**Hand-over note: wooden biped walking robot, desktop kit**

The customer makes teaching kits and sells them through school-supply dealers. They want a small wooden robot that walks on two legs. Pupils of twelve and up build it, wire it and then program it. They expect to sell 1,000 a year. It sits at the cheap end of the middle price band, and dealers want spares they can order anywhere.

What it must do:
- Walk unaided on a flat, dry desk, in steps of at least 30 mm, with the lifted foot 5 mm clear. It must also steer left and right.
- Turn its head at least 50° each way.
- Run half an hour on a charge at 4.8 V, from rechargeable AA cells the schools already own.
- Stand in a storage box 240 mm high, 150 wide and 120 deep, and weigh no more than 600 g.
- Take a 10 N push on the front or back of the head while a pupil holds the body.

What it must carry, from the customer's range:
- An ultrasonic range sensor, board 45 x 20 mm, holes on 41 x 16.5.
- Two light sensors, two lamps and a motion sensor, on boards 18.5 x 26 mm with M3 lugs and three-way latching plugs.
- Wireless programming, plus a USB Micro-B socket.

In the classroom:
- One switch stops all movement.
- No lead may put the motor supply on a sensor input at the controller.
- Pupils reach the wiring without tools.
- Assembly needs only screwdrivers, a hex key and wood glue. A failed motor must come out without breaking a glued joint.

The customer has a workshop with a small router, filament printers, a laser cutter, a saw and packing benches. They buy mouldings, turned parts, sheet metal, circuit boards and hobby electronics from outside.

---

**What the brief asks in numbers**

The first estimate is 500 g. Counted piece by piece it comes nearer 540 g, and I work with that. About 0.34 kg of it is torso and head, with its centre some 53 mm above the axis on which the torso leans. To lift a foot, the robot must first bring its weight over the other one. The second load case is the push: 10 N at the top of the face, 70 mm above the deck that carries the neck, gives 0.7 N m.

**Getting the weight over one foot**

1. *Four servos.* One leans the torso, one swivels each foot and one turns the head. Separate hip and ankle drives would make it five. That adds 40 g and draws 5 x 0.7 = 3.5 A at stall. Four draw 2.8 A, which a 3 A resettable fuse holds at room temperature but perhaps not when warm, so its derating has to be worked out.

2. *Lean first, lift second.* A plain parallelogram between torso and legs raises a foot from the first degree. The weight is then still in the middle, 7.5 mm short of the standing foot, and the robot tips back. So the legs hang on a separate rocker, and the torso leans 19° before its pins meet the rocker's prongs. Torso and head are about 63% of the mass, so the weight moves 0.63 x 53 x sin 19° = 11 mm, less 0.7 mm for its sideways offset. It ends two to three millimetres past the foot's inner edge.

3. *Lift.* The lean runs on to 30°, and the last 11° turn the rocker. With the hips 44 mm apart, the free foot rises 44 x sin 11° = 8.4 mm. Rocker, legs, link and the carrier behind the lean servo form the parallelogram, with 22 mm cranks, so both feet stay flat.

4. *Step.* The standing foot's servo turns the whole robot. With the swivels 60 mm apart and a swing from 20° one way to 20° the other, the step is 2 x 60 x sin 20° = 41 mm.

**Torque against servo**

5. *One bought servo for all four axes.* It is the standard 40 x 20 x 36 mm size, rated 0.11 N m and 0.32 N m at stall, so dealers stock one spare.
   - Lean: at most 0.34 x 9.81 x 0.053 x sin 30° = 0.09 N m. Raising the hips and the free leg pulls the other way, so the two do not add.
   - Foot: swinging 0.54 kg at a 60 mm radius through 40° in half a second takes 0.54 x 0.06² x 11 = 0.02 N m.
   - Neck: under 0.01 N m.

6. *Support where the servo has only a plain bush.* The lean axis has a second bearing, a 6 mm aluminium idler pin in the back. The servo's ear holes are 4.4 mm wide for M3 screws, so a frame round the case centres the carrier. The legs turn on 6 x 50 mm aluminium axles between the two rocker plates, with 1 mm of end float.

**Feet and legs**

7. Each foot is 59 mm wide, and the two stand 15 mm apart. Rails 6.5 mm high hold the sole 2 mm off the desk, so the 1.4 mm heads of the horn screws clear it by 0.6 mm.

8. Two plates clamp each foot servo by the 40 mm length of its case, and its ears pass through T-slots in them. The case is part of the leg, which saves a bracket.

**Torso, neck and cells**

9. The neck servo's horn is screwed to a deck between belly and back. Under the push, the deck sees up to 380 N mm beside the horn. One 2.5 mm layer would be at about 15 MPa, against some 23 MPa for thin MDF. Two glued layers bring it to about 4 MPa. Under the head's floor, two aluminium strips of 17 x 7 x 3 mm, tapped M3, take the neck servo's four screws. Lock nuts there would need a 5.5 mm spanner, which the brief doesn't allow. The screws have a nylon patch, which locks in the strips' threads.

10. The four AA cells sit on the back. The head's middle is 12 mm ahead of the foot axes, and the cells lie 36 mm behind them, which brings the weight back over the feet.

**A head that pupils open**

11. The head is 94 x 70 x 58 mm. Its width and depth come from the 80 x 57 mm controller, which lies round three sides of the neck servo. A hinged lid opens 77° by hand. A window in the head's back is cut for USB socket and switch, which aren't in the model yet.

12. *Plugs.* The light and motion sensors run at 3.3 V and have 2 mm pitch ports. Servos and lamps have 2.54 mm latching ports. Neither takes the other's plug. In the range sensor's four-way port a three-way plug meets no pins, since the key in the middle sets it half a pitch aside. At the module, though, a sensor's lead has a 2.54 mm plug, which fits a servo port. Loose at both ends, such a lead could join the two supplies. So the customer glues that plug into its module before packing, with a drop of epoxy on the latch, and only the 2 mm pitch end is loose. That end is 4.5 mm thick, so the lid's slot for the motion lead is 5.5 mm long.

13. *Supply.* The slide switch cuts the rail that feeds every servo. Below 4 V a comparator does the same, until the switch is slid off and on.

14. *Leads.* Foot leads leave through the rear leg plates and rise on the legs' inner sides. All leads from the torso cross the neck in slack loops and enter one 18 x 12 mm slot in the head's floor.

**Making**

- *27 kinds of plate:* laser-cut from 2.5 mm MDF and left bare, which suits a dry classroom. At 1,000 a year no shape repays a tool. The process asks for flat parts, tabs with a 0.4 mm lead-in and slots 0.2 mm over.
- *Eye cards:* 0.5 mm white card, on the same laser.
- *Controller:* two-layer FR4 board, 1.6 mm, assembled outside.
- *Neck strips:* 3 mm aluminium sheet, cut and tapped outside.
- *Bought:* servos with horns, sensor modules, a fused cell holder, aluminium and acetal spacers, nylon washers, screws.

**Assembly**

1. Close each leg round its servo, screw on the sole and glue on the rails.
2. Build ears, head sides and lid, passing the sensors' leads through the lid, and glue pad and shelf to the torso's back.
3. Screw the neck servo through the head's floor into its strips, fit deck and brace, then the controller, and close the head round the lid.
4. Screw horn, lift pins and range sensor to the belly.
5. Add from the rear: rocker, lean servo with carrier, legs, link, rear rocker plate.
6. Push the deck into the belly, slide on the arms and screw on the back.
7. Fit holder, leads, cable tie and cells.

For service, unplug the leads. Cells and holder come off first, since they cover the idler pin's screw. Then the back comes off, and the linkage, legs and lean servo come out to the rear. The neck's spline screw has a hexagon socket for a stubby key from inside the torso. The head then lifts off.

**Check against the brief**

| Target | Verdict |
|---|---|
| Step 30 mm | 41 mm by geometry; slip to be tested |
| Foot 5 mm clear | 8.4 mm by geometry, 6.9 mm with 2° lost in the servo; pivot play of 5 x 0.15 mm on 22 mm cranks can take 2° more and leave 5.4 mm; to be tested |
| Steering | To be tested; depends on desk friction |
| Head 50° each way | Met: 60° |
| Half an hour at 4.8 V | 1.9 Ah / 2.9 A = 39 min even with all servos stalled and 0.1 A for the rest; the schools must be asked what their cells hold; to be tested |
| 240 x 150 x 120 mm | Met: 214 x 133 x 107 |
| 600 g | About 540 g estimated; to be weighed |
| 10 N on the head | Deck at about 4 MPa; the servo's acetal output at 10 N x 60 mm / 13.9 mm³ = 43 MPa against some 65, before notches: strength not shown, and a neck bearing may have to relieve it; horn screws, servo bush and ears to be tested |
| Customer's modules, wireless, USB | Modules: met; wireless and USB have still to be placed on the controller, then tested |
| One stop switch | Planned on the controller, not yet drawn; circuit to be tested |
| No motor supply on sensor inputs | Met: a light or motion lead's only loose end enters no servo port, the range sensor's four-way plug is too wide for one, and no plug of a servo port or the cells meets a sensor port's pins |
| Wiring without tools | Met for the plugs on the controller, under the lid |
| Only screwdrivers, hex key and glue | Met for the neck servo: its screws lock in tapped strips, without a spanner. Eleven loose nuts behind the modules and range sensor are held by finger; to be tried, or they need pockets like the holder's |
| Motors out without breaking glue | Met: only screws hold them, the neck's under the controller |
| Price | Not costed; due before release |
| Spares from anywhere | Servos, cells and screws: met. Plates, controller, neck strips and glued sensors come only from the customer; dealers to be asked |

Weak spots that stay open:
- The weight passes the standing foot's edge by only two to three millimetres, so play in the joints matters; the feet must stand closer or the free lean grow.
- The servos report no position to the controller.
- A light or motion sensor and its glued lead are one spare, so a broken lead costs the module.
- The range sensor's own pins have no key, so a turned plug swaps 5 V and ground. They need a keyed housing.
- The foot servos have no second bearing. Standing on one foot puts up to 5.3 N x 20 mm = 0.1 N m across the output's plain bush, which is to be tested.

design.py (build123d, millimetres) builds the pieces and their assembly, and ends with product, the parts list, where each made piece names the folder of its shop programs. Its other words: bodies: what moves as one, the first standing still; joins: how the copies of a body hold; joints: a tree, each at 0 in the pose drawn; after: joints that move first; holds_by: the pair that keeps a setting, or hand, or load; stops: copies that meet at the end of a range; loops: pins that close a linkage; cables: drawn only; order: each copy with the way it comes from, and how far; show: about six seconds of the product at work; yearly: how many are made in a year; spec: the ratings, loads, sizes and flows of such a product; drives: what moves each axis; balances: it walks, flies, swims or balances. Part 1 of 2:

FILE: design.py
"""Desktop biped kit robot: laser-cut MDF plates, four hobby servos and a Wi-Fi controller.

The robot looks toward -y; its left is +x. The belly's front face is y = 0.
Rocker, legs, lean servo and link are a double parallelogram, and the torso has lost motion on the rocker.
The lean servo first tilts the torso alone, which brings the weight over one foot. Then the torso's pins
take the rocker along and lift the other foot, and the standing foot's servo swings it forward.
"""

import math

from build123d import *


# ---------------------------------------------------------------- sheet and fits
T = 2.5  # MDF sheet
FIT = 0.2  # a slot over its tab
SEAT = 0.3  # a slot over a servo's ear
RUN = 0.3  # a cut hole over the pin that turns in it
LEAD_IN = 0.4  # at the corners of a tab
MATE = 0.1  # round a moulded plug
M3_HOLE = 3.2
TAB = 12
PCB = 1.6
PITCH = 2.54  # connector pins
RING_D = 6.5  # spacer ring, and the lug that carries it
SPACER_D = 6  # round threaded spacers, M3
SPACER_THREAD = 10
POST_FLATS, POST_THREAD = 5.5, 8  # hexagon standoffs, M3
THRUST_D, THRUST_BORE, THRUST_T, COLLAR_L = 12, 6.4, 1, 3  # nylon washer and spacer, M6
WIDE_D, WIDE_T = 9, 0.8  # nylon washer M3, wide
WASHER_D, WASHER_T = 7, 0.5  # ISO 7089 M3
SLEEVE_L = 3
NUT_FLATS, NUT_H = 5.5, 2.4  # ISO 4032 M3

# ---------------------------------------------------------------- standard-size hobby servo
SERVO_L, SERVO_W = 40, 20
SERVO_AXIS = 10  # output from the nearer end of the case
SERVO_UP, SERVO_DOWN = 10, 26  # case above and below the ears' underside
SERVO_MID = SERVO_AXIS - SERVO_L / 2
FLANGE_L, FLANGE_W, FLANGE_T = 54.5, 18, 2.5
FLANGE_PITCH, FLANGE_ACROSS, FLANGE_HOLE, FLANGE_SLIT = 49.5, 10, 4.4, 2.6
FLANGE_HOLES = [(SERVO_MID + a * FLANGE_PITCH / 2, b * FLANGE_ACROSS / 2) for a in (1, -1) for b in (1, -1)]
RIB_W, RIB_H = 1.4, 2
BOSS_D, BOSS_H = 13, 2
SPLINE_D, SPLINE_ROOT, SPLINE_TEETH, SPLINE_H = 5.9, 5.3, 24, 4
SPLINE_TOP = SERVO_UP + BOSS_H + SPLINE_H
GROMMET_W, GROMMET_H, GROMMET_L, GROMMET_Z = 5.5, 3, 2, 4 - SERVO_DOWN
HORN_D, HORN_T, HORN_HUB, HORN_WEB = 21, 2.5, 9, 1
HORN_FACE = 19  # above the ears' underside
HORN_SCREWS = (14.4, 6.4)
HORN_PILOT, HORN_HOLE, HORN_ACCESS = 1.3, 1.9, 7
HORN_BOSS, HORN_GRIP = 4, 3.5  # round each screw

# ---------------------------------------------------------------- feet
FOOT_W, FOOT_INNER = 59, 22.5  # over the rails; from the swivel axis to the inner side
RAIL_L, RAIL_H, RAIL_TABS = 64, 6.5, 41
HEEL = 20.5  # behind the swivel axis
TOE, TOE_SIDE = 49, 42  # ahead of it: the tip, and where its bevels start
TOE_BEVEL_IN, TOE_BEVEL_OUT = 6.5, 16.5
SOLE_Z = (RAIL_H - T) / 2
RAIL_MID = HEEL - RAIL_L / 2

# ---------------------------------------------------------------- rocker, which carries the hips
HIP_Z, LIFT_X = 57, 30  # the lean axis, and the lift pins on belly and back
FREE_LEAN = 19  # the torso tilts so far each way before its pins meet the rocker's prongs
HIP_X, AXLE_L, PEG_L, IDLER_L = 22, 50, 6, 14  # the pegs are the lift pins and the link's pin
ROCKER_R, ROCKER_HUB, ROCKER_LOW, PRONG_R, PRONG_W = 26.5, 9, 5, 31.5, 2.5
ROCKER_GAP = HORN_GRIP + 0.5  # to belly and back
AXLE_Y = 2 * T + ROCKER_GAP
AXLE_END_Y = AXLE_Y + AXLE_L

# ---------------------------------------------------------------- legs and lean linkage
LEG_X, LEG_W, LEG_TOP = 30, 19, 77
CRANK, HIP_LOBE = 22, 13  # from the hips up to the link; width round both pivots
ANKLE_W, ANKLE_LOW, ANKLE_HIGH, ANKLE_R = 24.5, 14, 31, 2
LUG_X, LUG_R = 14.5, 5.5
LUG_Z = ANKLE_HIGH - LUG_R
FOOT_SERVO_Z = SOLE_Z + T + HORN_FACE
END_FLOAT = AXLE_L - THRUST_T - COLLAR_L - SERVO_L - 2 * T  # 0.6 to 1.4 over the sheet's tolerance
LEG_Y = AXLE_Y + THRUST_T + END_FLOAT / 2
LEG_REAR_Y = LEG_Y + T + SERVO_L
LEG_END_Y = LEG_REAR_Y + T
FOOT_Y = LEG_REAR_Y - SERVO_AXIS
LEAN_SERVO_Y = T + HORN_FACE
FRAME_L, FRAME_W, FRAME_R = 62, 27, 12
POST_L, CARRIER_RIM = 30, 3.5
CARRIER_Y = LEAN_SERVO_Y + WASHER_T + POST_L
LINK_W = 11
LINK_Y = LEG_END_Y + (SLEEVE_L - T) / 2

# ---------------------------------------------------------------- torso
BELLY_LOW, BELLY_TOP, BELLY_R = 38.5, 109, 3
BELLY_LOW_W, BELLY_HIP_W, BELLY_TOP_W, BACK_TOP_W = 55, 78, 64, 68
BACK_Y = AXLE_END_Y + T + ROCKER_GAP
DECK_Z, DECK_W = 105, 32
DECK_TABS = DECK_W - TAB
WING_X, WING_L = 30, 7  # the brace's wings, which set the arms
DECK_SLOT, SONAR_SLOT_Y, LEADS_SLOT_Y = (14, 5), 10, 47  # they pass a plug
DECK_NUT_Y, DECK_SCREW_ROOM = BACK_Y - 3.5, 8  # the nut's bearing face
WINDOW_W, WINDOW_LOW, WINDOW_TOP = 12, 77, 100.5
HAND_X, HAND_Z, HAND_R = 53.3, 80.5, 10
SHOULDER_X, ARM_ROOT_X = 30.5, 21.5
ARM_UPPER_SLOPE, ARM_LOWER_SLOPE, ARMPIT = 45, 26, (35.5, 84)
SONAR_Z = 72
SONAR_L, SONAR_H, SONAR_T, SONAR_HOLES, SONAR_HOLE = 45, 20, 1.2, (41, 16.5), 1.9
SONAR_RING_D = 5.5
CAN_D, CAN_H, CAN_PITCH, CAN_MOUTH, MESH_DEPTH = 16, 12, 26, 12.6, 2.5
SONAR_PIN_V, SONAR_PIN_W, SONAR_PLUG_V = 7.3, -3.8, 8

# ---------------------------------------------------------------- cells on the back
SHELF_Z, SHELF_W, SHELF_L, SHELF_TABS = 41.5, 70, 21, 30
HOLDER_L, HOLDER_W, HOLDER_H, HOLDER_WALL = 58, 63, 15.5, 1.5  # 4 x AA (IEC HR6)
CELL_D, CELL_L, CELL_PITCH = 14.3, 50.3, 15.2
CONTACT_T, CONTACT_STUD = 0.4, 0.5
CELL_PLUS = HOLDER_L / 2 - HOLDER_WALL - CONTACT_T - CONTACT_STUD
CELL_ROWS = [((k - 1.5) * CELL_PITCH, (-1) ** k) for k in range(4)]  # every other cell is turned round
HOLDER_Z = SHELF_Z + T + HOLDER_L / 2
HOLDER_SCREWS, HOLDER_HOLE, HOLDER_NUT = 2 * CELL_PITCH, 2.7, 5  # M2.5
PAD_W, PAD_NOTCH = 50, 7
TIE_X, TIE_Z, TIE_W, TIE_T = 20, 104, 2.5, 1  # grips the holder's wires against the back's upper edge
WIRE = 1.3  # 22 AWG, thin-walled

# ---------------------------------------------------------------- head; heights from its lower edge
HEAD_W, HEAD_D, HEAD_H, HEAD_Z = 94, 70, 58, 117
FACE_Y = -3.75
NECK_Y = FACE_Y + HEAD_D / 2
INNER_W, INNER_D = HEAD_W - 2 * T, HEAD_D - 2 * T
NECK_SERVO_Z = DECK_Z + T + HORN_FACE
FLOOR_TOP = NECK_SERVO_Z - FLANGE_T
FLOOR_TABS = 38
FLOOR_SLOT, FLOOR_SLOT_AT = (18, 12), (-13, -24)  # for the leads from the torso
STRIP_L, STRIP_W, STRIP_T = 17, 7, 3  # tapped for the neck servo's screws
FINGERS = [(15.5, 31.5), (42.5, HEAD_H)]
EYE_W, EYE_H, EYE_PITCH, EYE_Z = 12, 25.5, 59, 33
CARD_T, CARD_Z = 0.5, 31.2
CARD_W, CARD_H, CARD_LEG = 25, 19, 7
MOUTH, MOUTH_Z = (18, 2.7), 8.8
HINGE_Y, HINGE_Z, HINGE_LUG, HINGE_HOLE, PIVOT_W = 7.5, 58.3, 4.5, 5, 3.8  # from the face
LID_SLOPE, LID_FRONT, LID_REAR, LID_PLAY = 8, 4, 64.5, 0.3  # along the lid from its hinge
LID_W = INNER_W - 2 * LID_PLAY
LID_OPEN = 77  # from its rests; the ears' weight keeps it open there
STAY_R, TOOTH_R, STAY_TAB, STAY_TAB_AT = 16, 20, 8, 9  # about the hinge
NOSE_Y, NOSE_DROP = STAY_R + 0.5, 2.8  # from the hinge to a rest's nose
REST_LOW, REST_TAB, REST_TAB_Z = 44, 8, 51
EAR_W, EAR_H, EAR_PITCH, EAR_FOOT, EAR_LEAN = 18, 30.5, 52.5, 15, 28  # it leans back from the lid's normal
EAR_TAB_LOW, EAR_TAB_HIGH, EAR_MODULE_V = 4, 13, 4.8
GUSSET_L, GUSSET_TAB, GUSSET_TAB_AT = 12, 6, 6
GUSSET_X = EAR_W / 2 - T / 2
LEAD_SLOT_W = 10.5
EAR_SLOT_L, EAR_SLOT_Y = 7.5, 4
LEAD_SLOT_L = 4.5
MOTION_Y, MOTION_SLOT_Y, MOTION_SLOT_L = 42.5, 57, 5.5  # the slot passes a sensor lead's 2 mm pitch plug
LAMP_Y, LAMP_Z, LAMP_SLOT_Y = 38, 31, 52.8  # from the face

# ---------------------------------------------------------------- jigsaw-shaped sensor and lamp modules
MODULE_W, MODULE_L = 18.5, 26
MODULE_END_HOLE, MODULE_SIDE_HOLE = (0, 27), (-10.3, 13.5)
MODULE_HOLES = [MODULE_END_HOLE, MODULE_SIDE_HOLE]
MODULE_LUG_R, MODULE_NOTCH_R, MODULE_NOTCH_U = 2.8, 2.8, 7.8
MODULE_EYE_V, MODULE_SOCKET_V, MODULE_PIN_V = 20.5, 5.5, 6.5
BITE_D, BITE_PITCH, BITE_ROWS = 0.6, 1, 20  # where a board was broken from its panel
DOME_D, DOME_L, DOME_W = 11, 5, 3.2
SOCKET_H, SOCKET_FLOOR, SOCKET_T, SOCKET_WALL = 12, 2, 5, 0.8  # latching 2.54 mm connectors, Molex SL type
PLUG_L, PLUG_T, KEY_W, KEY_H, PIN, PIN_L = 14, 2.6, 3, 1.2, 0.64, 6
CONTACT = PIN - 0.03  # a plug's contact grips its pin

# ---------------------------------------------------------------- controller; places from its middle
BOARD_W, BOARD_D, BOARD_R, BOARD_POST_L = 80, 57, 2, 10
BOARD_Y, BOARD_Z = NECK_Y + INNER_D / 2 - 0.5 - BOARD_D / 2, FLOOR_TOP + BOARD_POST_L
HOLE_X, HOLE_Y = BOARD_W / 2 - 4, BOARD_D / 2 - 4
BOARD_HOLES = [(-HOLE_X, -HOLE_Y), (HOLE_X, -11), (-HOLE_X, HOLE_Y), (0, HOLE_Y), (HOLE_X, HOLE_Y)]
BAY_PLAY = 0.6  # the board lies round three sides of the neck servo
PORT_PITCH, PIN_HOLE, PIN_TAIL = 7.7, 1.1, 3
*SERVO_PORTS, SONAR_PORT = [((k - 4.5) * PORT_PITCH, 14) for k in range(10)]
SENSOR_PORTS = [(-x, 0.5) for x, y in reversed(SERVO_PORTS[:3])]
SENSOR_PITCH, SENSOR_HOLE, SENSOR_PIN = 2, 0.75, 0.5  # JST PH, so that 3.3 V and 4.8 V leads can't be swapped
SENSOR_SOCKET, SENSOR_FLOOR, SENSOR_WALL, SENSOR_OFFSET = (7.9, 4.5, 6), 1.2, 0.5, 0.55  # the shroud lies off its row of pins
SENSOR_PLUG_L, SENSOR_GRIP = 6.8, 0.8
POWER_PORT, POWER_PITCH, POWER_HOLE = (-35.3, -15.5), 2.5, 1  # JST XH
POWER_SOCKET, POWER_FLOOR = (7.4, 5.8, 7), 2
USB_X, SWITCH_X, BACK_WINDOW = 14, -14, (44, 28)  # USB Micro-B and slide switch, in a window of the head's back

UP = (Align.CENTER, Align.CENTER, Align.MIN)
DOWN = (Align.CENTER, Align.CENTER, Align.MAX)
FROM_BELOW = (Align.CENTER, Align.MIN)
FROM_ABOVE = (Align.CENTER, Align.MAX)
SIDES = (1, -1)  # the robot's left, then its right


# ================================================================ laser-cut plates, each flat on z = 0
def tongue(width, height):
    """Where it stands out of a plate, it is a tab with a lead-in."""
    with BuildSketch() as tab:
        Rectangle(width, height)
        chamfer(tab.vertices(), LEAD_IN)
    return tab.sketch


def horn_holes():
    with BuildSketch() as holes:
        Circle(HORN_ACCESS / 2)
        with GridLocations(*HORN_SCREWS, 2, 2):
            Circle(HORN_HOLE / 2)
    return holes.sketch


def torso_outline(top_w, deck_layers):
    half = [(BELLY_LOW_W / 2, BELLY_LOW), (BELLY_HIP_W / 2, HIP_Z), (top_w / 2, BELLY_TOP)]
    with BuildSketch() as outline:
        Polygon(*half, *[(-x, z) for x, z in reversed(half)], align=None)
        fillet(outline.vertices().group_by(Axis.Y)[-1], BELLY_R)
        with Locations((LIFT_X, HIP_Z), (-LIFT_X, HIP_Z)):
            Circle(M3_HOLE / 2, mode=Mode.SUBTRACT)
        with Locations((0, DECK_Z + T - deck_layers * T / 2)), GridLocations(DECK_TABS, 0, 2, 1):
            Rectangle(TAB + FIT, deck_layers * (T + FIT), mode=Mode.SUBTRACT)
    return outline.sketch


def make_belly():
    with BuildPart() as belly:
        with BuildSketch():
            add(torso_outline(BELLY_TOP_W, 1))
            with Locations((0, HIP_Z)):
                add(horn_holes(), mode=Mode.SUBTRACT)
            with Locations((0, WINDOW_LOW)):
                Rectangle(WINDOW_W, WINDOW_TOP - WINDOW_LOW, align=FROM_BELOW, mode=Mode.SUBTRACT)
            with Locations((0, SONAR_Z)), GridLocations(*SONAR_HOLES, 2, 2):
                Circle(SONAR_HOLE / 2, mode=Mode.SUBTRACT)
        extrude(amount=T)
    return belly.part


def holder_cuts():
    """Through back and pad: the slots of the shelf and of the cable tie"""
    with BuildSketch() as cuts:
        with Locations((0, SHELF_Z + T / 2)), GridLocations(SHELF_TABS, 0, 2, 1):
            Rectangle(TAB + FIT, T + FIT)
        with Locations((TIE_X, TIE_Z)):
            Rectangle(TIE_W + 0.5, 2 * TIE_T, align=FROM_ABOVE)
    return cuts.sketch


def make_back():
    with BuildPart() as back:
        with BuildSketch():
            add(torso_outline(BACK_TOP_W, 2))
            with Locations((0, HIP_Z), (0, DECK_Z)):
                Circle(M3_HOLE / 2, mode=Mode.SUBTRACT)  # idler pin and deck screw
            with Locations((0, HOLDER_Z)), GridLocations(HOLDER_SCREWS, 0, 2, 1):
                RegularPolygon((HOLDER_NUT + FIT) / 2, 6, major_radius=False, mode=Mode.SUBTRACT)  # keeps the holder's nuts from turning
            add(holder_cuts(), mode=Mode.SUBTRACT)
        extrude(amount=T)
    return back.part


def make_arm():
    upper, lower = math.tan(math.radians(ARM_UPPER_SLOPE)), math.tan(math.radians(ARM_LOWER_SLOPE))
    pit_x, pit_z = ARMPIT
    with BuildPart() as arm:
        with BuildSketch():
            Polygon((ARM_ROOT_X, BELLY_TOP), (ARM_ROOT_X, pit_z + (pit_x - ARM_ROOT_X) * lower), (HAND_X, pit_z - (HAND_X - pit_x) * lower),
                    (HAND_X, BELLY_TOP - (HAND_X - SHOULDER_X) * upper), (SHOULDER_X, BELLY_TOP), align=None)
            with Locations((HAND_X, HAND_Z)):
                Circle(HAND_R)
            with Locations((0, DECK_Z - T / 2)):
                Rectangle(2 * WING_X, T + FIT, mode=Mode.SUBTRACT)  # slides onto the brace's wing
        extrude(amount=T)
    return arm.part


def deck_outline():
    """About the neck axis, with the slots for the leads, and the tabs and a T-slot for the back."""
    with BuildSketch() as deck:
        with Locations((0, T - NECK_Y)):
            Rectangle(DECK_W, BACK_Y - T, align=FROM_BELOW)
        with Locations((0, BACK_Y - NECK_Y)), GridLocations(DECK_TABS, 0, 2, 1):
            add(tongue(TAB, 2 * T))
        with Locations((0, SONAR_SLOT_Y - NECK_Y), (0, LEADS_SLOT_Y - NECK_Y)):
            RectangleRounded(*DECK_SLOT, 1, mode=Mode.SUBTRACT)
        with Locations((0, BACK_Y - NECK_Y)):
            Rectangle(M3_HOLE, DECK_SCREW_ROOM, align=FROM_ABOVE, mode=Mode.SUBTRACT)
        with Locations((0, DECK_NUT_Y - NECK_Y)):
            Rectangle(NUT_FLATS + FIT, NUT_H + FIT, align=FROM_ABOVE, mode=Mode.SUBTRACT)
        add(horn_holes(), mode=Mode.SUBTRACT)
    return deck.sketch


def make_deck():
    with BuildPart() as deck:
        with BuildSketch():
            add(deck_outline())
            with Locations((0, T - NECK_Y)), GridLocations(DECK_TABS, 0, 2, 1):
                add(tongue(TAB, 2 * T))
        extrude(amount=T)
    return deck.part


def make_deck_brace():
    """The deck's second layer, which bears a hand's push on the head"""
    with BuildPart() as brace:
        with BuildSketch():
            add(deck_outline())
            with Locations((0, T + WING_L / 2 - NECK_Y)), GridLocations(2 * WING_X - TAB - 2 * T, 0, 2, 1):
                add(tongue(TAB + 2 * T, WING_L))
            with GridLocations(*HORN_SCREWS, 2, 2):
                Circle(HORN_BOSS / 2, mode=Mode.SUBTRACT)  # round the screws' heads
        extrude(amount=T)
    return brace.part


def make_shelf():
    with BuildPart() as shelf:
        with BuildSketch() as outline:
            Rectangle(SHELF_W, SHELF_L, align=FROM_BELOW)
            fillet(outline.vertices().group_by(Axis.Y)[-1], BELLY_R)
            with GridLocations(SHELF_TABS, 0, 2, 1):
                add(tongue(TAB, 4 * T))
        extrude(amount=T)
    return shelf.part


def make_holder_pad():
    """Lifts the cell holder over the screw heads on the back, and bears its nuts; the shelf's tabs set it"""
    with BuildPart() as pad:
        with BuildSketch():
            with Locations((0, BELLY_LOW)):
                RectangleRounded(PAD_W, BELLY_TOP - BELLY_LOW, BELLY_R, align=FROM_BELOW)
            with Locations((0, HOLDER_Z)), GridLocations(HOLDER_SCREWS, 0, 2, 1):
                Circle(HOLDER_HOLE / 2, mode=Mode.SUBTRACT)
            with Locations((0, HIP_Z), (0, DECK_Z)):
                Circle(PAD_NOTCH / 2, mode=Mode.SUBTRACT)
            with Locations((0, DECK_Z)):
                Rectangle(PAD_NOTCH, PAD_NOTCH, align=FROM_BELOW, mode=Mode.SUBTRACT)
            add(holder_cuts(), mode=Mode.SUBTRACT)
        extrude(amount=T)
    return pad.part


def rocker_outline(journal):
    """About the lean axis. The lift pins swing past its round ends until one meets the underside of a prong."""
    meets = FREE_LEAN + math.degrees(math.asin(SPACER_D / 2 / LIFT_X))
    tip, corner = [Vector(PRONG_R, w).rotate(Axis.Z, meets) for w in (0, PRONG_W)]
    with BuildSketch() as rocker:
        Polygon((0, -ROCKER_HUB), (LIFT_X, -ROCKER_LOW), tip, (0, 0), align=None)
        Circle(ROCKER_R, mode=Mode.INTERSECT)
        Polygon((0, 0), tip, corner, (0, ROCKER_HUB), align=None)
        mirror(about=Plane.YZ)
        Circle((journal + RUN) / 2, mode=Mode.SUBTRACT)
        with GridLocations(2 * HIP_X, 0, 2, 1):
            Circle(M3_HOLE / 2, mode=Mode.SUBTRACT)
    return rocker.sketch


def make_rocker_front():
    """Turns on the hub of the lean servo's horn"""
    with BuildPart() as plate:
        extrude(rocker_outline(HORN_HUB), amount=T)
    return plate.part


def make_rocker_rear():
    """Turns on the idler pin"""
    with BuildPart() as plate:
        extrude(rocker_outline(SPACER_D), amount=T)
    return plate.part


def leg_outline():
    """From the leg's middle at the height of the hip, with the lug and the pivots toward +x."""
    inset = LEG_X - HIP_X
    with BuildSketch() as leg:
        with Locations((0, ANKLE_LOW - HIP_Z)):
            RectangleRounded(ANKLE_W, ANKLE_HIGH - ANKLE_LOW, ANKLE_R, align=FROM_BELOW)
        with Locations((0, LUG_Z - HIP_Z)):
            Rectangle(LEG_W, LEG_TOP - LUG_Z, align=FROM_BELOW)
            Rectangle(LUG_X, 2 * LUG_R, align=(Align.MIN, Align.CENTER))
        with Locations((0, LEG_TOP - HIP_Z)):
            Circle(LEG_W / 2)
        with Locations((LUG_X, LUG_Z - HIP_Z)):
            Circle(LUG_R)
        with Locations((inset, CRANK / 2)):
            SlotCenterToCenter(CRANK, HIP_LOBE, rotation=90)
        with Locations((inset, CRANK), (LUG_X, LUG_Z - HIP_Z)):
            Circle(M3_HOLE / 2, mode=Mode.SUBTRACT)
        with Locations((inset, 0)):
            Circle((SPACER_D + RUN) / 2, mode=Mode.SUBTRACT)
        with Locations((0, FOOT_SERVO_Z - FLANGE_T / 2 - HIP_Z)):  # T-slot for the servo's ear and its rib
            Rectangle(FLANGE_W + SEAT, FLANGE_T + SEAT, mode=Mode.SUBTRACT)
            Rectangle(RIB_W + SEAT, FLANGE_T / 2 + RIB_H + SEAT, align=FROM_ABOVE, mode=Mode.SUBTRACT)
    return leg.sketch


def make_leg_front():
    with BuildPart() as plate:
        extrude(leg_outline(), amount=T)
    return plate.part


def make_leg_rear():
    with BuildPart() as plate:
        with BuildSketch():
            add(leg_outline())
            with Locations((0, FOOT_SERVO_Z - GROMMET_Z - HIP_Z)):
                RectangleRounded(GROMMET_W + 4, GROMMET_H + 2, 1, mode=Mode.SUBTRACT)  # passes the servo's plug
        extrude(amount=T)
    return plate.part


def make_servo_frame():
    """Fits round the lean servo's case, and so centres the carrier's screws in the wide holes of its ears"""
    with BuildPart() as plate:
        with BuildSketch():
            with Locations((SERVO_MID, 0)):
                RectangleRounded(FRAME_L, FRAME_W, FRAME_R)
                Rectangle(SERVO_L + FIT, SERVO_W + FIT, mode=Mode.SUBTRACT)
                Rectangle(FLANGE_L + 2 * SEAT, RIB_W + 2 * SEAT, mode=Mode.SUBTRACT)
            with Locations(*FLANGE_HOLES):
                Circle(M3_HOLE / 2, mode=Mode.SUBTRACT)
        extrude(amount=T)
    return plate.part


def make_carrier():
    """The crank behind the lean servo, about its axis"""
    with BuildPart() as carrier:
        with BuildSketch():
            with Locations((0, -SERVO_MID)):
                RectangleRounded(FLANGE_ACROSS + 2 * CARRIER_RIM, FLANGE_PITCH + 2 * CARRIER_RIM, CARRIER_RIM)
            with Locations((0, CRANK), *[(across, -along) for along, across in FLANGE_HOLES]):
                Circle(M3_HOLE / 2, mode=Mode.SUBTRACT)
            Circle((SPACER_D + RUN) / 2, mode=Mode.SUBTRACT)
        extrude(amount=T)
    return carrier.part


def make_link():
    """Keeps both legs parallel to the carrier"""
    with BuildPart() as link:
        with BuildSketch():
            SlotCenterToCenter(2 * HIP_X, LINK_W)
            with GridLocations(HIP_X, 0, 3, 1):
                Circle((SPACER_D + RUN) / 2, mode=Mode.SUBTRACT)
        extrude(amount=T)
    return link.part


def make_sole():
    """About the swivel axis, outer side toward +x; turned over, it is the other foot's."""
    inner, outer = T - FOOT_INNER, FOOT_W - FOOT_INNER - T
    with BuildPart() as sole:
        with BuildSketch():
            Polygon((inner, HEEL), (inner, -TOE_SIDE), (inner + TOE_BEVEL_IN, -TOE), (outer - TOE_BEVEL_OUT, -TOE), (outer, -TOE_SIDE), (outer, HEEL), align=None)
            with Locations(((inner + outer) / 2, RAIL_MID)), GridLocations(0, RAIL_TABS, 1, 2):
                add(tongue(FOOT_W, TAB))
            add(horn_holes(), mode=Mode.SUBTRACT)
        extrude(amount=T)
    return sole.part


def make_rail():
    with BuildPart() as rail:
        with BuildSketch():
            Rectangle(RAIL_L, RAIL_H)
            with GridLocations(RAIL_TABS, 0, 2, 1):
                Rectangle(TAB + FIT, T + FIT, mode=Mode.SUBTRACT)
        extrude(amount=T)
    return rail.part


def head_wall_outline():
    with BuildSketch() as wall:
        Rectangle(HEAD_W, HEAD_H, align=FROM_BELOW)
        for low, high in FINGERS:
            with Locations((0, (low + high) / 2)), GridLocations(HEAD_W - T, 0, 2, 1):
                Rectangle(T, high - low + FIT, mode=Mode.SUBTRACT)
    return wall.sketch


def make_face_plate():
    with BuildPart() as face:
        with BuildSketch():
            add(head_wall_outline())
            with Locations((0, EYE_Z)), GridLocations(EYE_PITCH, 0, 2, 1):
                SlotOverall(EYE_H, EYE_W, rotation=90, mode=Mode.SUBTRACT)
            with Locations((0, MOUTH_Z)):
                Rectangle(*MOUTH, mode=Mode.SUBTRACT)
        extrude(amount=T)
    return face.part


def make_head_back():
    """Its window is so high that the controller lifts clear of the neck servo"""
    with BuildPart() as back:
        with BuildSketch():
            add(head_wall_outline())
            with Locations((0, BOARD_Z - 3 - HEAD_Z)):
                RectangleRounded(*BACK_WINDOW, 2, align=FROM_BELOW, mode=Mode.SUBTRACT)
            with Locations((0, REST_TAB_Z)), GridLocations(INNER_W - T, 0, 2, 1):
                Rectangle(T + FIT, REST_TAB + FIT, mode=Mode.SUBTRACT)
        extrude(amount=T)
    return back.part


def make_head_side():
    """x runs from the face to the back. One plate serves both sides, so the lamp's side hole is there twice."""
    lamp_holes = sorted({(LAMP_Y - v, LAMP_Z + way * u) for u, v in MODULE_HOLES for way in SIDES})
    with BuildPart() as side:
        with BuildSketch():
            with Locations((HEAD_D / 2, 0)):
                Rectangle(INNER_D, HEAD_H, align=FROM_BELOW)
            for low, high in FINGERS:
                with Locations((HEAD_D / 2, low)):
                    Rectangle(HEAD_D, high - low, align=FROM_BELOW)
            with Locations((HINGE_Y, HINGE_Z)):
                Circle(HINGE_LUG)
                Circle(HINGE_HOLE / 2, mode=Mode.SUBTRACT)
            with Locations((HEAD_D / 2, FLOOR_TOP - T / 2 - HEAD_Z)), GridLocations(FLOOR_TABS, 0, 2, 1):
                Rectangle(TAB + FIT, T + FIT, mode=Mode.SUBTRACT)
            with Locations(*lamp_holes):
                Circle(M3_HOLE / 2, mode=Mode.SUBTRACT)
            with Locations((LAMP_SLOT_Y, LAMP_Z)):
                Rectangle(LEAD_SLOT_L, LEAD_SLOT_W, mode=Mode.SUBTRACT)
        extrude(amount=T)
    return side.part


def make_head_floor():
    """About the neck axis"""
    with BuildPart() as floor:
        with BuildSketch():
            Rectangle(INNER_W, INNER_D)
            with GridLocations(0, FLOOR_TABS, 1, 2):
                add(tongue(HEAD_W, TAB))
            with Locations((SERVO_MID, 0)):  # window for the servo's case and its ribs
                Rectangle(SERVO_L + 2 * SEAT, SERVO_W + 2 * SEAT, mode=Mode.SUBTRACT)
                Rectangle(FLANGE_L + 2 * SEAT, RIB_W + 2 * SEAT, mode=Mode.SUBTRACT)
            with Locations(*FLANGE_HOLES, *[(x, y + BOARD_Y - NECK_Y) for x, y in BOARD_HOLES]):
                Circle(M3_HOLE / 2, mode=Mode.SUBTRACT)
            with Locations(FLOOR_SLOT_AT):
                RectangleRounded(*FLOOR_SLOT, 2, mode=Mode.SUBTRACT)
        extrude(amount=T)
    return floor.part


def make_lid():
    """About its hinge; the two tabs there are its pivots."""
    with BuildPart() as lid:
        with BuildSketch():
            with Locations((0, -LID_FRONT)):
                Rectangle(LID_W, LID_FRONT + LID_REAR, align=FROM_BELOW)
            Rectangle(HEAD_W, PIVOT_W)
            with Locations((0, STAY_TAB_AT)), GridLocations(LID_W - T, 0, 2, 1):
                Rectangle(T, STAY_TAB + FIT, mode=Mode.SUBTRACT)  # for the stays
            with Locations((0, EAR_SLOT_Y)), GridLocations(EAR_PITCH, 0, 2, 1):
                Rectangle(LEAD_SLOT_W, EAR_SLOT_L, mode=Mode.SUBTRACT)
            with Locations((0, EAR_FOOT + GUSSET_TAB_AT)), GridLocations(EAR_PITCH, 0, 2, 1), GridLocations(2 * GUSSET_X, 0, 2, 1):
                Rectangle(T + FIT, GUSSET_TAB + FIT, mode=Mode.SUBTRACT)
            with Locations((-MODULE_SIDE_HOLE[0], MOTION_Y - MODULE_SIDE_HOLE[1])):
                Circle(M3_HOLE / 2, mode=Mode.SUBTRACT)
            with Locations((0, MOTION_SLOT_Y)):
                Rectangle(LEAD_SLOT_W, MOTION_SLOT_L, mode=Mode.SUBTRACT)
        extrude(amount=T)
    return lid.part


def make_lid_rest():
    """Inside a head side, and placed as that is. The shut lid lies on it, and its nose stops the open one"""
    slope = math.radians(LID_SLOPE)
    nose, rear, underside = HINGE_Y + NOSE_Y, HEAD_D - T, HINGE_Z - NOSE_DROP

    def under_lid(x):
        return x, HINGE_Z + (x - HINGE_Y) * math.tan(slope) - T / 2 / math.cos(slope)

    with BuildPart() as rest:
        with BuildSketch():
            Polygon(under_lid(nose), (nose, underside), (HINGE_Y + TOOTH_R + 1, underside), (rear, REST_LOW), under_lid(rear), align=None)
            with Locations((rear, REST_TAB_Z)):
                add(tongue(2 * T, REST_TAB))
        extrude(amount=T)
    return rest.part


def make_lid_stay():
    """A quadrant under the lid, about its hinge: x back along the lid. Its tooth rises under the rest's nose"""
    wide = 3 * TOOTH_R
    with BuildPart() as stay:
        with BuildSketch():
            Circle(TOOTH_R)
            with Locations(Rot(0, 0, -LID_SLOPE - LID_OPEN) * Pos(0, -NOSE_DROP)):
                Rectangle(wide, wide, align=FROM_BELOW, mode=Mode.SUBTRACT)  # the tooth's face
            Circle(STAY_R)
            with Locations((0, -T / 2)):
                Rectangle(wide, wide, align=FROM_BELOW, mode=Mode.SUBTRACT)
            with Locations(Rot(0, 0, -LID_SLOPE) * Pos(-LID_FRONT, 0)):
                Rectangle(wide, wide, align=(Align.MAX, Align.CENTER), mode=Mode.SUBTRACT)  # clears the face
            with Locations((STAY_TAB_AT, -T / 2)):
                add(tongue(STAY_TAB, 2 * T))
        extrude(amount=T)
    return stay.part


def make_ear():
    with BuildPart() as ear:
        with BuildSketch():
            Rectangle(EAR_W, EAR_H, align=FROM_BELOW)
            with Locations((0, (EAR_TAB_LOW + EAR_TAB_HIGH) / 2)), GridLocations(2 * GUSSET_X, 0, 2, 1):
                Rectangle(T, EAR_TAB_HIGH - EAR_TAB_LOW + FIT, mode=Mode.SUBTRACT)
            with Locations((0, EAR_MODULE_V)), Locations(*MODULE_HOLES):
                Circle(RING_D / 2)
                Circle(M3_HOLE / 2, mode=Mode.SUBTRACT)
        extrude(amount=T)
    return ear.part


def make_gusset():
    """From the ear's foot: x back along the lid, y up from it."""
    sin, cos = math.sin(math.radians(EAR_LEAN)), math.cos(math.radians(EAR_LEAN))

    def on_ear(v, w):
        return v * sin - w * cos, v * cos + w * sin

    with BuildPart() as gusset:
        with BuildSketch():
            Polygon((0, 0), (GUSSET_L, 0), on_ear(EAR_TAB_HIGH, -T), on_ear(EAR_TAB_HIGH, T), on_ear(EAR_TAB_LOW, T), on_ear(EAR_TAB_LOW, 0), align=None)
            with Locations((GUSSET_TAB_AT, 0)):
                add(tongue(GUSSET_TAB, 2 * T))
        extrude(amount=T)
    return gusset.part


def annulus(outer, bore, thickness):
    with BuildPart() as ring:
        with BuildSketch():
            Circle(outer / 2)
            Circle(bore / 2, mode=Mode.SUBTRACT)
        extrude(amount=thickness)
    return ring.part


def make_ring():
    return annulus(RING_D, M3_HOLE, T)


def make_sonar_ring():
    return annulus(SONAR_RING_D, SONAR_HOLE, T)


def make_eye_card():
    """From the corner of the head's floor and side, in which its leg stands."""
    low = HEAD_Z + CARD_Z - FLOOR_TOP
    with BuildPart() as card:
        with BuildSketch():
            Rectangle(CARD_LEG, low, align=(Align.MAX, Align.MIN))
            with Locations((0, low)):
                Rectangle(CARD_W, CARD_H, align=(Align.MAX, Align.MIN))
        extrude(amount=CARD_T)
    return card.part


def make_neck_strip():
    """Aluminium, under the head's floor; two of the neck servo's screws lock in its threads, without a spanner"""
    with BuildPart() as strip:
        with BuildSketch():
            Rectangle(STRIP_W, STRIP_L)
            with GridLocations(0, FLANGE_ACROSS, 1, 2):
                Circle(1.5, mode=Mode.SUBTRACT)
        extrude(amount=STRIP_T)
    return strip.part


# ================================================================ controller
def port_pins(at, ways, pitch=PITCH):
    """A port's pins lie along y; pin 1 is the rearmost."""
    return [(at[0], at[1] - (k - (ways - 1) / 2) * pitch) for k in range(ways)]


def make_controller():
    """The bare board"""
    pins = [pin for port in SERVO_PORTS for pin in port_pins(port, 3)] + port_pins(SONAR_PORT, 4)
    with BuildPart() as board:
        with BuildSketch() as outline:
            Rectangle(BOARD_W, BOARD_D)
            with Locations((SERVO_MID, NECK_Y - BOARD_Y + SERVO_W / 2 + BAY_PLAY)):
                Rectangle(SERVO_L + 2 * BAY_PLAY, BOARD_D, align=FROM_ABOVE, mode=Mode.SUBTRACT)
                Rectangle(SERVO_L / 2 + GROMMET_L + 2 * BAY_PLAY, (SERVO_W + GROMMET_W) / 2 + 2 * BAY_PLAY, align=(Align.MIN, Align.MAX), mode=Mode.SUBTRACT)
            fillet([corner for corner in outline.vertices() if abs(corner.X) > HOLE_X], BOARD_R)
            fillet([corner for corner in outline.vertices() if abs(corner.X) < HOLE_X], BOARD_R / 2)
            with Locations(*BOARD_HOLES):
                Circle(M3_HOLE / 2, mode=Mode.SUBTRACT)
            with Locations(*pins):
                Circle(PIN_HOLE / 2, mode=Mode.SUBTRACT)
            with Locations(*SENSOR_PORTS), GridLocations(0, SENSOR_PITCH, 1, 3):
                Circle(SENSOR_HOLE / 2, mode=Mode.SUBTRACT)
            with Locations(POWER_PORT), GridLocations(0, POWER_PITCH, 1, 2):
                Circle(POWER_HOLE / 2, mode=Mode.SUBTRACT)
        extrude(amount=PCB)
    return board.part


# ================================================================ bought units
def make_servo_case():
    """The ears' underside is z = 0, the output points to +z, and the lead leaves at +x."""
    with BuildPart() as case:
        with Locations((SERVO_MID, 0, -SERVO_DOWN)):
            Box(SERVO_L, SERVO_W, SERVO_UP + SERVO_DOWN, align=UP)
        fillet(case.edges().filter_by(Axis.Z), 1)
        for z in (-3, 7 - SERVO_DOWN):  # seams between lid, middle and floor
            with BuildSketch(Plane.XY.offset(z)), Locations((SERVO_MID, 0)):
                Rectangle(SERVO_L + 1, SERVO_W + 1)
                RectangleRounded(SERVO_L - 0.5, SERVO_W - 0.5, 1, mode=Mode.SUBTRACT)
            extrude(amount=0.25, mode=Mode.SUBTRACT)
        with BuildSketch():
            with Locations((SERVO_MID, 0)):
                RectangleRounded(FLANGE_L, FLANGE_W, 1)
                with GridLocations(FLANGE_L, FLANGE_ACROSS, 2, 2):
                    Rectangle(FLANGE_L - FLANGE_PITCH, FLANGE_SLIT, mode=Mode.SUBTRACT)
            with Locations(*FLANGE_HOLES):
                Circle(FLANGE_HOLE / 2, mode=Mode.SUBTRACT)
        extrude(amount=FLANGE_T)
        with BuildSketch(Plane.XZ), Locations((SERVO_MID, FLANGE_T)):
            Polygon((-FLANGE_L / 2, 0), (FLANGE_L / 2, 0), (FLANGE_L / 2, RIB_H / 2), (SERVO_L / 2, RIB_H), (-SERVO_L / 2, RIB_H), (-FLANGE_L / 2, RIB_H / 2), align=None)
        extrude(amount=RIB_W / 2, both=True)
        with BuildSketch(Plane.XY.offset(SERVO_UP)):
            Circle(BOSS_D / 2)
            with Locations((-8, 0)):
                Circle(5)  # over the last idler gear
        extrude(amount=BOSS_H)
        with Locations((0, 0, SERVO_UP)):
            Cylinder(SPLINE_D / 2 + 0.05, BOSS_H, align=UP, mode=Mode.SUBTRACT)
        with Locations((SERVO_AXIS + GROMMET_L / 2, 0, GROMMET_Z)):
            Box(GROMMET_L, GROMMET_W, GROMMET_H)
        with Locations((SERVO_MID, 0, -SERVO_DOWN)), GridLocations(SERVO_L - 5, SERVO_W - 5, 2, 2):
            Cylinder(1.6, 1, align=UP, mode=Mode.SUBTRACT)  # case screws
    return case.part


def spline(play):
    with BuildSketch() as teeth:
        Polygon(*[Vector((SPLINE_ROOT if k % 2 else SPLINE_D) / 2 + play, 0).rotate(Axis.Z, 180 * k / SPLINE_TEETH) for k in range(2 * SPLINE_TEETH)], align=None)
    return teeth.sketch


def make_servo_output():
    with BuildPart() as output:
        with Locations((0, 0, SERVO_UP)):
            Cylinder(SPLINE_D / 2, BOSS_H, align=UP)
        with BuildSketch(Plane.XY.offset(SERVO_UP + BOSS_H)):
            add(spline(0))
        extrude(amount=SPLINE_H)
        with Locations((0, 0, SPLINE_TOP)):
            Hole(1.25, 5.8)
    return output.part


def make_servo_horn():
    low = SERVO_UP + BOSS_H + 0.5
    with BuildPart() as horn:
        with Locations((0, 0, HORN_FACE)):
            Cylinder(HORN_D / 2, HORN_T, align=DOWN)
            Cylinder(HORN_HUB / 2, HORN_FACE - low, align=DOWN)
            CounterBoreHole(1.35, 2.9, HORN_FACE - SPLINE_TOP - HORN_WEB)
            with GridLocations(*reversed(HORN_SCREWS), 2, 2):
                Cylinder(HORN_BOSS / 2, HORN_GRIP, align=DOWN)
                Hole(HORN_PILOT / 2)
        with BuildSketch(Plane.XY.offset(low)):
            add(spline(0.02))
        extrude(amount=SPLINE_TOP - low, mode=Mode.SUBTRACT)
    return horn.part


def make_sonar_board():
    """HC-SR04, pins upward; its rear face is z = 0."""
    with BuildPart() as board:
        with BuildSketch():
            Rectangle(SONAR_L, SONAR_H)
            with GridLocations(*SONAR_HOLES, 2, 2):
                Circle(SONAR_HOLE / 2, mode=Mode.SUBTRACT)
        extrude(amount=SONAR_T)
        with Locations((0, -1)), GridLocations(12, 0, 3, 1):
            Box(6, 9, 1.5, align=DOWN)  # chips
    return board.part


def make_sonar_can():
    with BuildPart() as can:
        Cylinder(CAN_D / 2, CAN_H, align=UP)
        fillet(can.edges().sort_by(Axis.Z)[-1], 0.6)
        with Locations((0, 0, CAN_H)):
            Hole(CAN_MOUTH / 2, MESH_DEPTH)
    return can.part


def make_sonar_mesh():
    with BuildPart() as mesh:
        with BuildSketch():
            Circle(CAN_MOUTH / 2)
        extrude(amount=MESH_DEPTH - 1)
        with BuildSketch(Plane.XY.offset(MESH_DEPTH - 1)):
            for angle in (45, -45):
                with Locations(Rot(0, 0, angle)), GridLocations(1.4, 0, 7, 1):
                    Rectangle(0.4, CAN_MOUTH)
            Circle(CAN_MOUTH / 2 - 1.3, mode=Mode.INTERSECT)
        extrude(amount=0.3)
    return mesh.part


def make_sonar_crystal():
    with BuildPart() as crystal:
        with BuildSketch():
            SlotOverall(10.5, 4)
        extrude(amount=3.5)
        fillet(crystal.faces().sort_by(Axis.Z)[-1].edges(), 0.5)
        with BuildSketch():
            SlotOverall(11.2, 4.6)
        extrude(amount=0.5)
    return crystal.part


def make_solder_joint():
    with BuildPart() as joint:
        Cone(0.8, 0.35, 0.7, align=UP)
        Cylinder(0.3, 1.3, align=UP)
    return joint.part


def make_sonar_header():
    with BuildPart() as header:
        with Locations((0, SONAR_PIN_V)):
            Box(4 * PITCH, PITCH, 2.4, align=DOWN)
            with GridLocations(PITCH, 0, 4, 1):
                Box(PIN, PIN, PIN / 2 - SONAR_PIN_W, align=DOWN)
        with Locations((0, SONAR_PIN_V, SONAR_PIN_W)), GridLocations(PITCH, 0, 4, 1):
            Box(PIN, SONAR_PLUG_V - SONAR_PIN_V + PIN_L, PIN, align=(Align.CENTER, Align.MIN, Align.CENTER))
    return header.part


def module_board(holes):
    """From the middle of the socket's edge; the underside is z = 0."""
    with BuildPart() as board:
        with BuildSketch():
            Rectangle(MODULE_W, MODULE_L, align=FROM_BELOW)
            with Locations((MODULE_NOTCH_U, MODULE_SIDE_HOLE[1])):
                Circle(MODULE_NOTCH_R, mode=Mode.SUBTRACT)
                Rectangle(MODULE_W / 2, 2 * MODULE_NOTCH_R, align=(Align.MIN, Align.CENTER), mode=Mode.SUBTRACT)
            with Locations(*holes):
                Circle(MODULE_LUG_R)
                Circle(M3_HOLE / 2, mode=Mode.SUBTRACT)
            with Locations((0, MODULE_L / 2)), GridLocations(MODULE_W, BITE_ROWS, 2, 2), GridLocations(0, BITE_PITCH, 1, 3):
                Circle(BITE_D / 2, mode=Mode.SUBTRACT)
        extrude(amount=PCB)
        with Locations(Location((0, MODULE_PIN_V, 0), (180, 0, 0))), GridLocations(PITCH, 0, 3, 1):
            add(make_solder_joint())
        with Locations((0, MODULE_SIDE_HOLE[1], PCB)):
            Box(2, 1.2, 0.6, align=UP)  # resistor
    return board.part


def make_module_board():
    return module_board(MODULE_HOLES)


def make_motion_board():
    return module_board([MODULE_SIDE_HOLE])


def make_light_cell():
    with BuildPart() as cell:
        Cylinder(2.4, 1, align=UP)
        Cylinder(1.9, 6, align=UP)
        fillet(cell.edges().sort_by(Axis.Z)[-1], 1.2)
    return cell.part


def make_lamp_led():
    with BuildPart() as led:
        with GridLocations(5, 5, 2, 2):
            Box(0.8, 0.5, 1.5, align=UP)
        with Locations((0, 0, 1.5)):
            Box(7.6, 7.6, 2.5, align=UP)
        with Locations((0, 0, 4)):
            Sphere(1.6)
    return led.part


def make_motion_dome():
    """In its board's coordinates."""
    with BuildPart() as dome:
        with BuildSketch(Plane.XY.offset(DOME_W)), Locations((0, MODULE_L)):
            with Locations((0, DOME_L)):
                Circle(DOME_D / 2 - 0.4)
            Rectangle(DOME_D - 0.8, DOME_L, align=FROM_BELOW)
            Rectangle(DOME_D, 2, align=FROM_BELOW)
            with Locations((0, DOME_L)), PolarLocations(DOME_D / 2 - 0.3, 2, start_angle=35, angular_range=60):
                Circle(0.25, mode=Mode.SUBTRACT)  # seams between the rings of lenses
            Rectangle(2 * DOME_D, 2 * DOME_D, align=(Align.MAX, Align.CENTER), mode=Mode.SUBTRACT)
        revolve(axis=Axis((0, 0, DOME_W), (0, 1, 0)))
        with Locations((0, MODULE_L - 1.5, PCB)):
            Box(6, 3, 2, align=UP)  # the sensor's foot on the board
    return dome.part


def socket(ways, tail):
    """Keyed, latching header; it opens toward +z and its key is at +y."""
    width = ways * PITCH + 2 * MATE
    with BuildPart() as shroud:
        with BuildSketch():
            Rectangle(width + 2 * SOCKET_WALL, SOCKET_T)
            Rectangle(KEY_W + 2 * SOCKET_WALL, SOCKET_T / 2 + KEY_H, align=FROM_BELOW)
        extrude(amount=SOCKET_H)
        with BuildSketch(Plane.XY.offset(SOCKET_FLOOR)):
            Rectangle(width, PLUG_T + 2 * MATE)
            Rectangle(KEY_W + 2 * MATE, PLUG_T / 2 + KEY_H + MATE, align=FROM_BELOW)
        extrude(amount=SOCKET_H, mode=Mode.SUBTRACT)
        with Locations((0, SOCKET_T / 2 + KEY_H, SOCKET_H / 2)):
            Box(KEY_W, 2 * KEY_H + 1, 2.5, mode=Mode.SUBTRACT)  # latch window
        with Locations((0, 0, -tail)), GridLocations(PITCH, 0, ways, 1):
            Box(PIN, PIN, tail + SOCKET_FLOOR + PIN_L, align=UP)
    return shroud.part


def plug(ways):
    with BuildPart() as housing:
        Box(ways * PITCH, PLUG_T, PLUG_L, align=UP)
        chamfer(housing.faces().sort_by(Axis.Z)[0].edges(), 0.3)
        with Locations((0, PLUG_T / 2 + KEY_H / 2, 1)):
            Box(KEY_W, KEY_H, PLUG_L - 2, align=UP)
        with GridLocations(PITCH, 0, ways, 1):
            Box(CONTACT, CONTACT, PIN_L + 0.5, align=UP, mode=Mode.SUBTRACT)
            with Locations((0, -PLUG_T / 2, PIN_L + 1)):
                Box(1.4, 1.2, 2, align=UP, mode=Mode.SUBTRACT)  # a contact's barb locks in this window
        with Locations((0, PLUG_T / 2 + KEY_H, PLUG_L)):
            Box(KEY_W / 3, KEY_H, 7, mode=Mode.SUBTRACT)  # the latch's forked tail
    return housing.part


def make_module_socket():
    """It lies on its board, and its pins bend down into that between four ribs."""
    behind = MODULE_PIN_V - MODULE_SOCKET_V
    with BuildPart() as angled:
        add(socket(3, behind))
        with Locations((0, 0, -behind)), GridLocations(PITCH, 0, 3, 1):
            Box(PIN, SOCKET_T / 2, PIN, align=(Align.CENTER, Align.MAX, Align.CENTER))
        with GridLocations(PITCH, 0, 4, 1):
            Box(1, SOCKET_T, behind, align=DOWN)
        with Locations((0, SOCKET_T / 2, SOCKET_H - 3)), GridLocations(KEY_W + 4 * SOCKET_WALL, 0, 2, 1):
            Box(1.2, 1.2, 0.8, mode=Mode.SUBTRACT)  # slots beside the latch
    return angled.part


def make_port():
    return socket(3, PIN_TAIL)


def make_sonar_port():
    return socket(4, PIN_TAIL)


def make_plug():
    return plug(3)


def make_sonar_plug():
    return plug(4)


def make_sensor_port():
    """JST B3B-PH-K, about its middle pin"""
    width, depth, height = SENSOR_SOCKET
    with BuildPart() as port:
        with Locations((0, SENSOR_OFFSET)):
            Box(width, depth, height, align=UP)
        with Locations((0, SENSOR_OFFSET, SENSOR_FLOOR)):
            Box(width - 2 * SENSOR_WALL, depth - 2 * SENSOR_WALL, height, align=UP, mode=Mode.SUBTRACT)
            Box(KEY_W + 2 * MATE, depth, height, align=(Align.CENTER, Align.MAX, Align.MIN), mode=Mode.SUBTRACT)  # keyway
        with Locations((0, 0, -PIN_TAIL)), GridLocations(SENSOR_PITCH, 0, 3, 1):
            Box(SENSOR_PIN, SENSOR_PIN, PIN_TAIL + height - 1, align=UP)
    return port.part


def make_sensor_plug():
    """JST PHR-3, about its middle contact"""
    width, depth, height = SENSOR_SOCKET
    contact = SENSOR_PIN - PIN + CONTACT
    with BuildPart() as housing:
        with Locations((0, SENSOR_OFFSET)):
            Box(width - 2 * (SENSOR_WALL + MATE), depth - 2 * (SENSOR_WALL + MATE), SENSOR_PLUG_L, align=UP)
        chamfer(housing.faces().sort_by(Axis.Z)[0].edges(), 0.3)
        with Locations((0, SENSOR_OFFSET, SENSOR_PLUG_L)):
            Box(width, depth, SENSOR_GRIP, align=DOWN)  # rim for the fingers
            Box(KEY_W, depth / 2, SENSOR_PLUG_L - 1, align=(Align.CENTER, Align.MAX, Align.MAX))  # key
        with GridLocations(SENSOR_PITCH, 0, 3, 1):
            Box(contact, contact, height - SENSOR_FLOOR, align=UP, mode=Mode.SUBTRACT)
    return housing.part


def make_power_port():
    width, depth, height = POWER_SOCKET
    with BuildPart() as port:
        Box(width, depth, height, align=UP)
        with Locations((0, 0, POWER_FLOOR)):
            Box(width - 2 * SOCKET_WALL, depth - 2 * SOCKET_WALL, height, align=UP, mode=Mode.SUBTRACT)
            Box(1.2, depth, height, align=(Align.CENTER, Align.MAX, Align.MIN), mode=Mode.SUBTRACT)  # keyway
        with Locations((0, 0, -PIN_TAIL)), GridLocations(POWER_PITCH, 0, 2, 1):
            Box(PIN, PIN, PIN_TAIL + height - 1, align=UP)
    return port.part


def make_power_plug():
    width, depth, height = POWER_SOCKET
    with BuildPart() as housing:
        Box(width - 2 * (SOCKET_WALL + MATE), depth - 2 * (SOCKET_WALL + MATE), height + 0.5, align=UP)
        Box(1, depth / 2, height, align=(Align.CENTER, Align.MAX, Align.MIN))
        with GridLocations(POWER_PITCH, 0, 2, 1):
            Box(CONTACT, CONTACT, height - POWER_FLOOR, align=UP, mode=Mode.SUBTRACT)
    return housing.part

def make_holder_tray():
    """The underside is z = 0, and the cells lie along x."""
    with BuildPart() as tray:
        Box(HOLDER_L, HOLDER_W, HOLDER_H, align=UP)
        fillet(tray.edges().filter_by(Axis.Z), 1)
        with Locations((0, 0, HOLDER_WALL)):
            Box(HOLDER_L - 2 * HOLDER_WALL, 4 * CELL_PITCH - 0.6, HOLDER_H, align=UP, mode=Mode.SUBTRACT)
            with GridLocations(0, CELL_PITCH, 1, 3):
                Box(HOLDER_L - 2 * HOLDER_WALL, 1.2, 4, align=UP)  # low ribs part the cells
            with GridLocations(0, HOLDER_SCREWS, 1, 2):
                Cylinder(3, HOLDER_H, align=UP, mode=Mode.SUBTRACT)  # room for the screw's head
                Hole(HOLDER_HOLE / 2)
        with GridLocations(HOLDER_L - 20, CELL_PITCH, 2, 5):  # fingers that the cells snap past
            Box(7, 0.6, 12, align=UP)
            with Locations(Location((0, 0, 12), (0, 90, 0))):
                Cylinder(0.8, 7)
        with Locations((0, 0, HOLDER_H)):
            Box(HOLDER_L / 2, 2 * HOLDER_W, 12, mode=Mode.SUBTRACT)  # room for fingers
    return tray.part


def make_holder_contacts():
    wall, height = HOLDER_L / 2 - HOLDER_WALL, HOLDER_WALL + CELL_D / 2
    reach = wall - CONTACT_T + CELL_PLUS - CELL_L + 0.3  # each spring presses on its cell's flat end
    with BuildPart() as contacts:
        for y, way in CELL_ROWS:
            with Locations((0, y, height)), GridLocations(2 * wall - CONTACT_T, 0, 2, 1):
                Box(CONTACT_T, 11, 10)
            with Locations(Location((way * CELL_PLUS, y, height), (0, 90 * way, 0))):
                Cylinder(2.3, CONTACT_STUD, align=UP)
            with Locations(Location((-way * (wall - CONTACT_T), y, height), (0, 90 * way, 0))):
                Cone(4.3, 2.6, reach, align=UP)
                Cone(3.6, 1.9, reach, align=UP, mode=Mode.SUBTRACT)
    return contacts.part


def make_cell():
    with BuildPart() as cell:
        Cylinder(CELL_D / 2, CELL_L - 1.2, align=UP)
        fillet(cell.edges().filter_by(GeomType.CIRCLE), 0.45)
        Cylinder(2.55, CELL_L, align=UP)
    return cell.part


def make_cable_tie():
    """Round the back, its pad and both wires; x runs rearward from the back's inner face, y up from the slot."""
    across, high = 2 * T + WIRE, BELLY_TOP - TIE_Z
    with BuildPart() as tie:
        with BuildSketch():
            with Locations((across / 2, high / 2)):
                RectangleRounded(across + 2 * TIE_T, high + 2 * TIE_T, TIE_T)
                Rectangle(across, high, mode=Mode.SUBTRACT)
        extrude(amount=TIE_W / 2, both=True)
        with Locations((0, high / 2, 0)):
            Box(3.5, 4.5, 4.5, align=(Align.MAX, Align.CENTER, Align.CENTER))  # ratchet head
    return tie.part


def make_spacer(length):
    with BuildPart() as spacer:
        Cylinder(SPACER_D / 2, length, align=UP)
        chamfer(spacer.edges().filter_by(GeomType.CIRCLE), 0.3)
        depth = min(SPACER_THREAD, length)
        with Locations((0, 0, 0), (0, 0, length - depth)):
            Cylinder(1.5, depth, align=UP, mode=Mode.SUBTRACT)
    return spacer.part


def make_post(length):
    with BuildPart() as post:
        Cylinder(0.59 * POST_FLATS, length, align=UP)
        chamfer(post.edges().filter_by(GeomType.CIRCLE), 0.08 * POST_FLATS)
        with BuildSketch():
            RegularPolygon(POST_FLATS / 2, 6, major_radius=False, rotation=30)
        extrude(amount=length, mode=Mode.INTERSECT)
        with Locations((0, 0, 0), (0, 0, length - POST_THREAD)):
            Cylinder(1.5, POST_THREAD, align=UP, mode=Mode.SUBTRACT)
    return post.part


def make_sleeve():
    with BuildPart() as sleeve:
        Cylinder(SPACER_D / 2, SLEEVE_L, align=UP)
        chamfer(sleeve.edges().filter_by(GeomType.CIRCLE), 0.2)
        Hole(M3_HOLE / 2)
    return sleeve.part


# ================================================================ standard fasteners
PAN_HEADS = {1.6: (3.2, 1.3), 1.7: (3.2, 1.4), 2.5: (5, 2.1), 3: (5.6, 2.4)}  # across, high


def cross_recess(across, top):
    with BuildPart() as cross:
        for turn in (0, 90):
            with BuildSketch(Plane.XZ.rotated((0, 0, turn))):
                Polygon((-0.3 * across, top), (-0.08 * across, top - 0.28 * across), (0.08 * across, top - 0.28 * across), (0.3 * across, top), align=None)
            extrude(amount=0.07 * across, both=True)
    return cross.part


def make_pan_screw(d, length, pointed=False):
    across, high = PAN_HEADS[d]
    tip, taper = (0.1 * d, 0.8 * d) if pointed else (0.38 * d, 0.12 * d)
    with BuildPart() as screw:
        with BuildSketch(Plane.XZ):
            with BuildLine():
                Polyline((0.29 * across, high), (0, high), (0, -length), (tip, -length), (d / 2, taper - length), (d / 2, 0), (across / 2, 0), (across / 2, 0.45 * high))
                TangentArc((across / 2, 0.45 * high), (0.29 * across, high), tangent=(0, 1))
            make_face()
        revolve(axis=Axis.Z)
        add(cross_recess(across, high), mode=Mode.SUBTRACT)
    return screw.part


def make_cap_screw(d, length, across, key):
    with BuildPart() as screw:
        Cylinder(across / 2, d, align=UP)
        Cylinder(d / 2, length, align=DOWN)
        chamfer(screw.edges().filter_by(GeomType.CIRCLE).group_by(Axis.Z)[0] + screw.edges().filter_by(GeomType.CIRCLE).group_by(Axis.Z)[-1], 0.1 * d)
        with BuildSketch(Plane.XY.offset(d)):
            RegularPolygon(key / 2, 6, major_radius=False)
        extrude(amount=-d / 2, mode=Mode.SUBTRACT)
    return screw.part


def make_nut(d, flats, height):
    with BuildPart() as nut:
        Cylinder(0.59 * flats, height, align=UP)
        chamfer(nut.edges().filter_by(GeomType.CIRCLE), 0.08 * flats)
        with BuildSketch():
            RegularPolygon(flats / 2, 6, major_radius=False)
            Circle(d / 2, mode=Mode.SUBTRACT)
        extrude(amount=height, mode=Mode.INTERSECT)
    return nut.part


# ================================================================ places
def frame(origin, x_dir, z_dir):
    return Location(Plane(origin, x_dir=x_dir, z_dir=z_dir))


def forward(x, y, z):
    """The piece's +z looks forward, its +y up."""
    return Location((x, y, z), (90, 0, 0))


def rearward(x, y, z):
    return Location((x, y, z), (-90, 0, 0))


def downward(x, y, z):
    return Location((x, y, z), (0, 180, 0))


def upright(x, y, z, way=1, thickness=T):
    """A plate across the robot, its front face at y; way -1 turns it over."""
    return frame((x, y + thickness * (way > 0), z), (way, 0, 0), (0, -way, 0))


def lengthwise(x, y, z):
    """A plate along the robot, its middle plane at x."""
    return frame((x - T / 2, y, z), (0, 1, 0), (1, 0, 0))


FLIP = Rot(0, 180, 0)
HIPS, LIFTS = [[side * x for side in SIDES] for x in (HIP_X, LIFT_X)]
LINK_Z = HIP_Z + CRANK
FOOT_SERVOS = [frame((side * LEG_X, FOOT_Y, FOOT_SERVO_Z), (0, 1, 0), (0, 0, -1)) for side in SIDES]
LEAN_SERVO = frame((0, LEAN_SERVO_Y, HIP_Z), (0, 0, -1), (0, -1, 0))
NECK_SERVO = frame((0, NECK_Y, NECK_SERVO_Z), (1, 0, 0), (0, 0, -1))
SERVOS = [*FOOT_SERVOS, LEAN_SERVO, NECK_SERVO]
HORNS = [*FOOT_SERVOS, LEAN_SERVO, NECK_SERVO * Rot(0, 0, 90)]
LEG_SPACERS = [at for side in SIDES for at in ((side * (LEG_X - LUG_X), LUG_Z), (side * HIP_X, LINK_Z))]
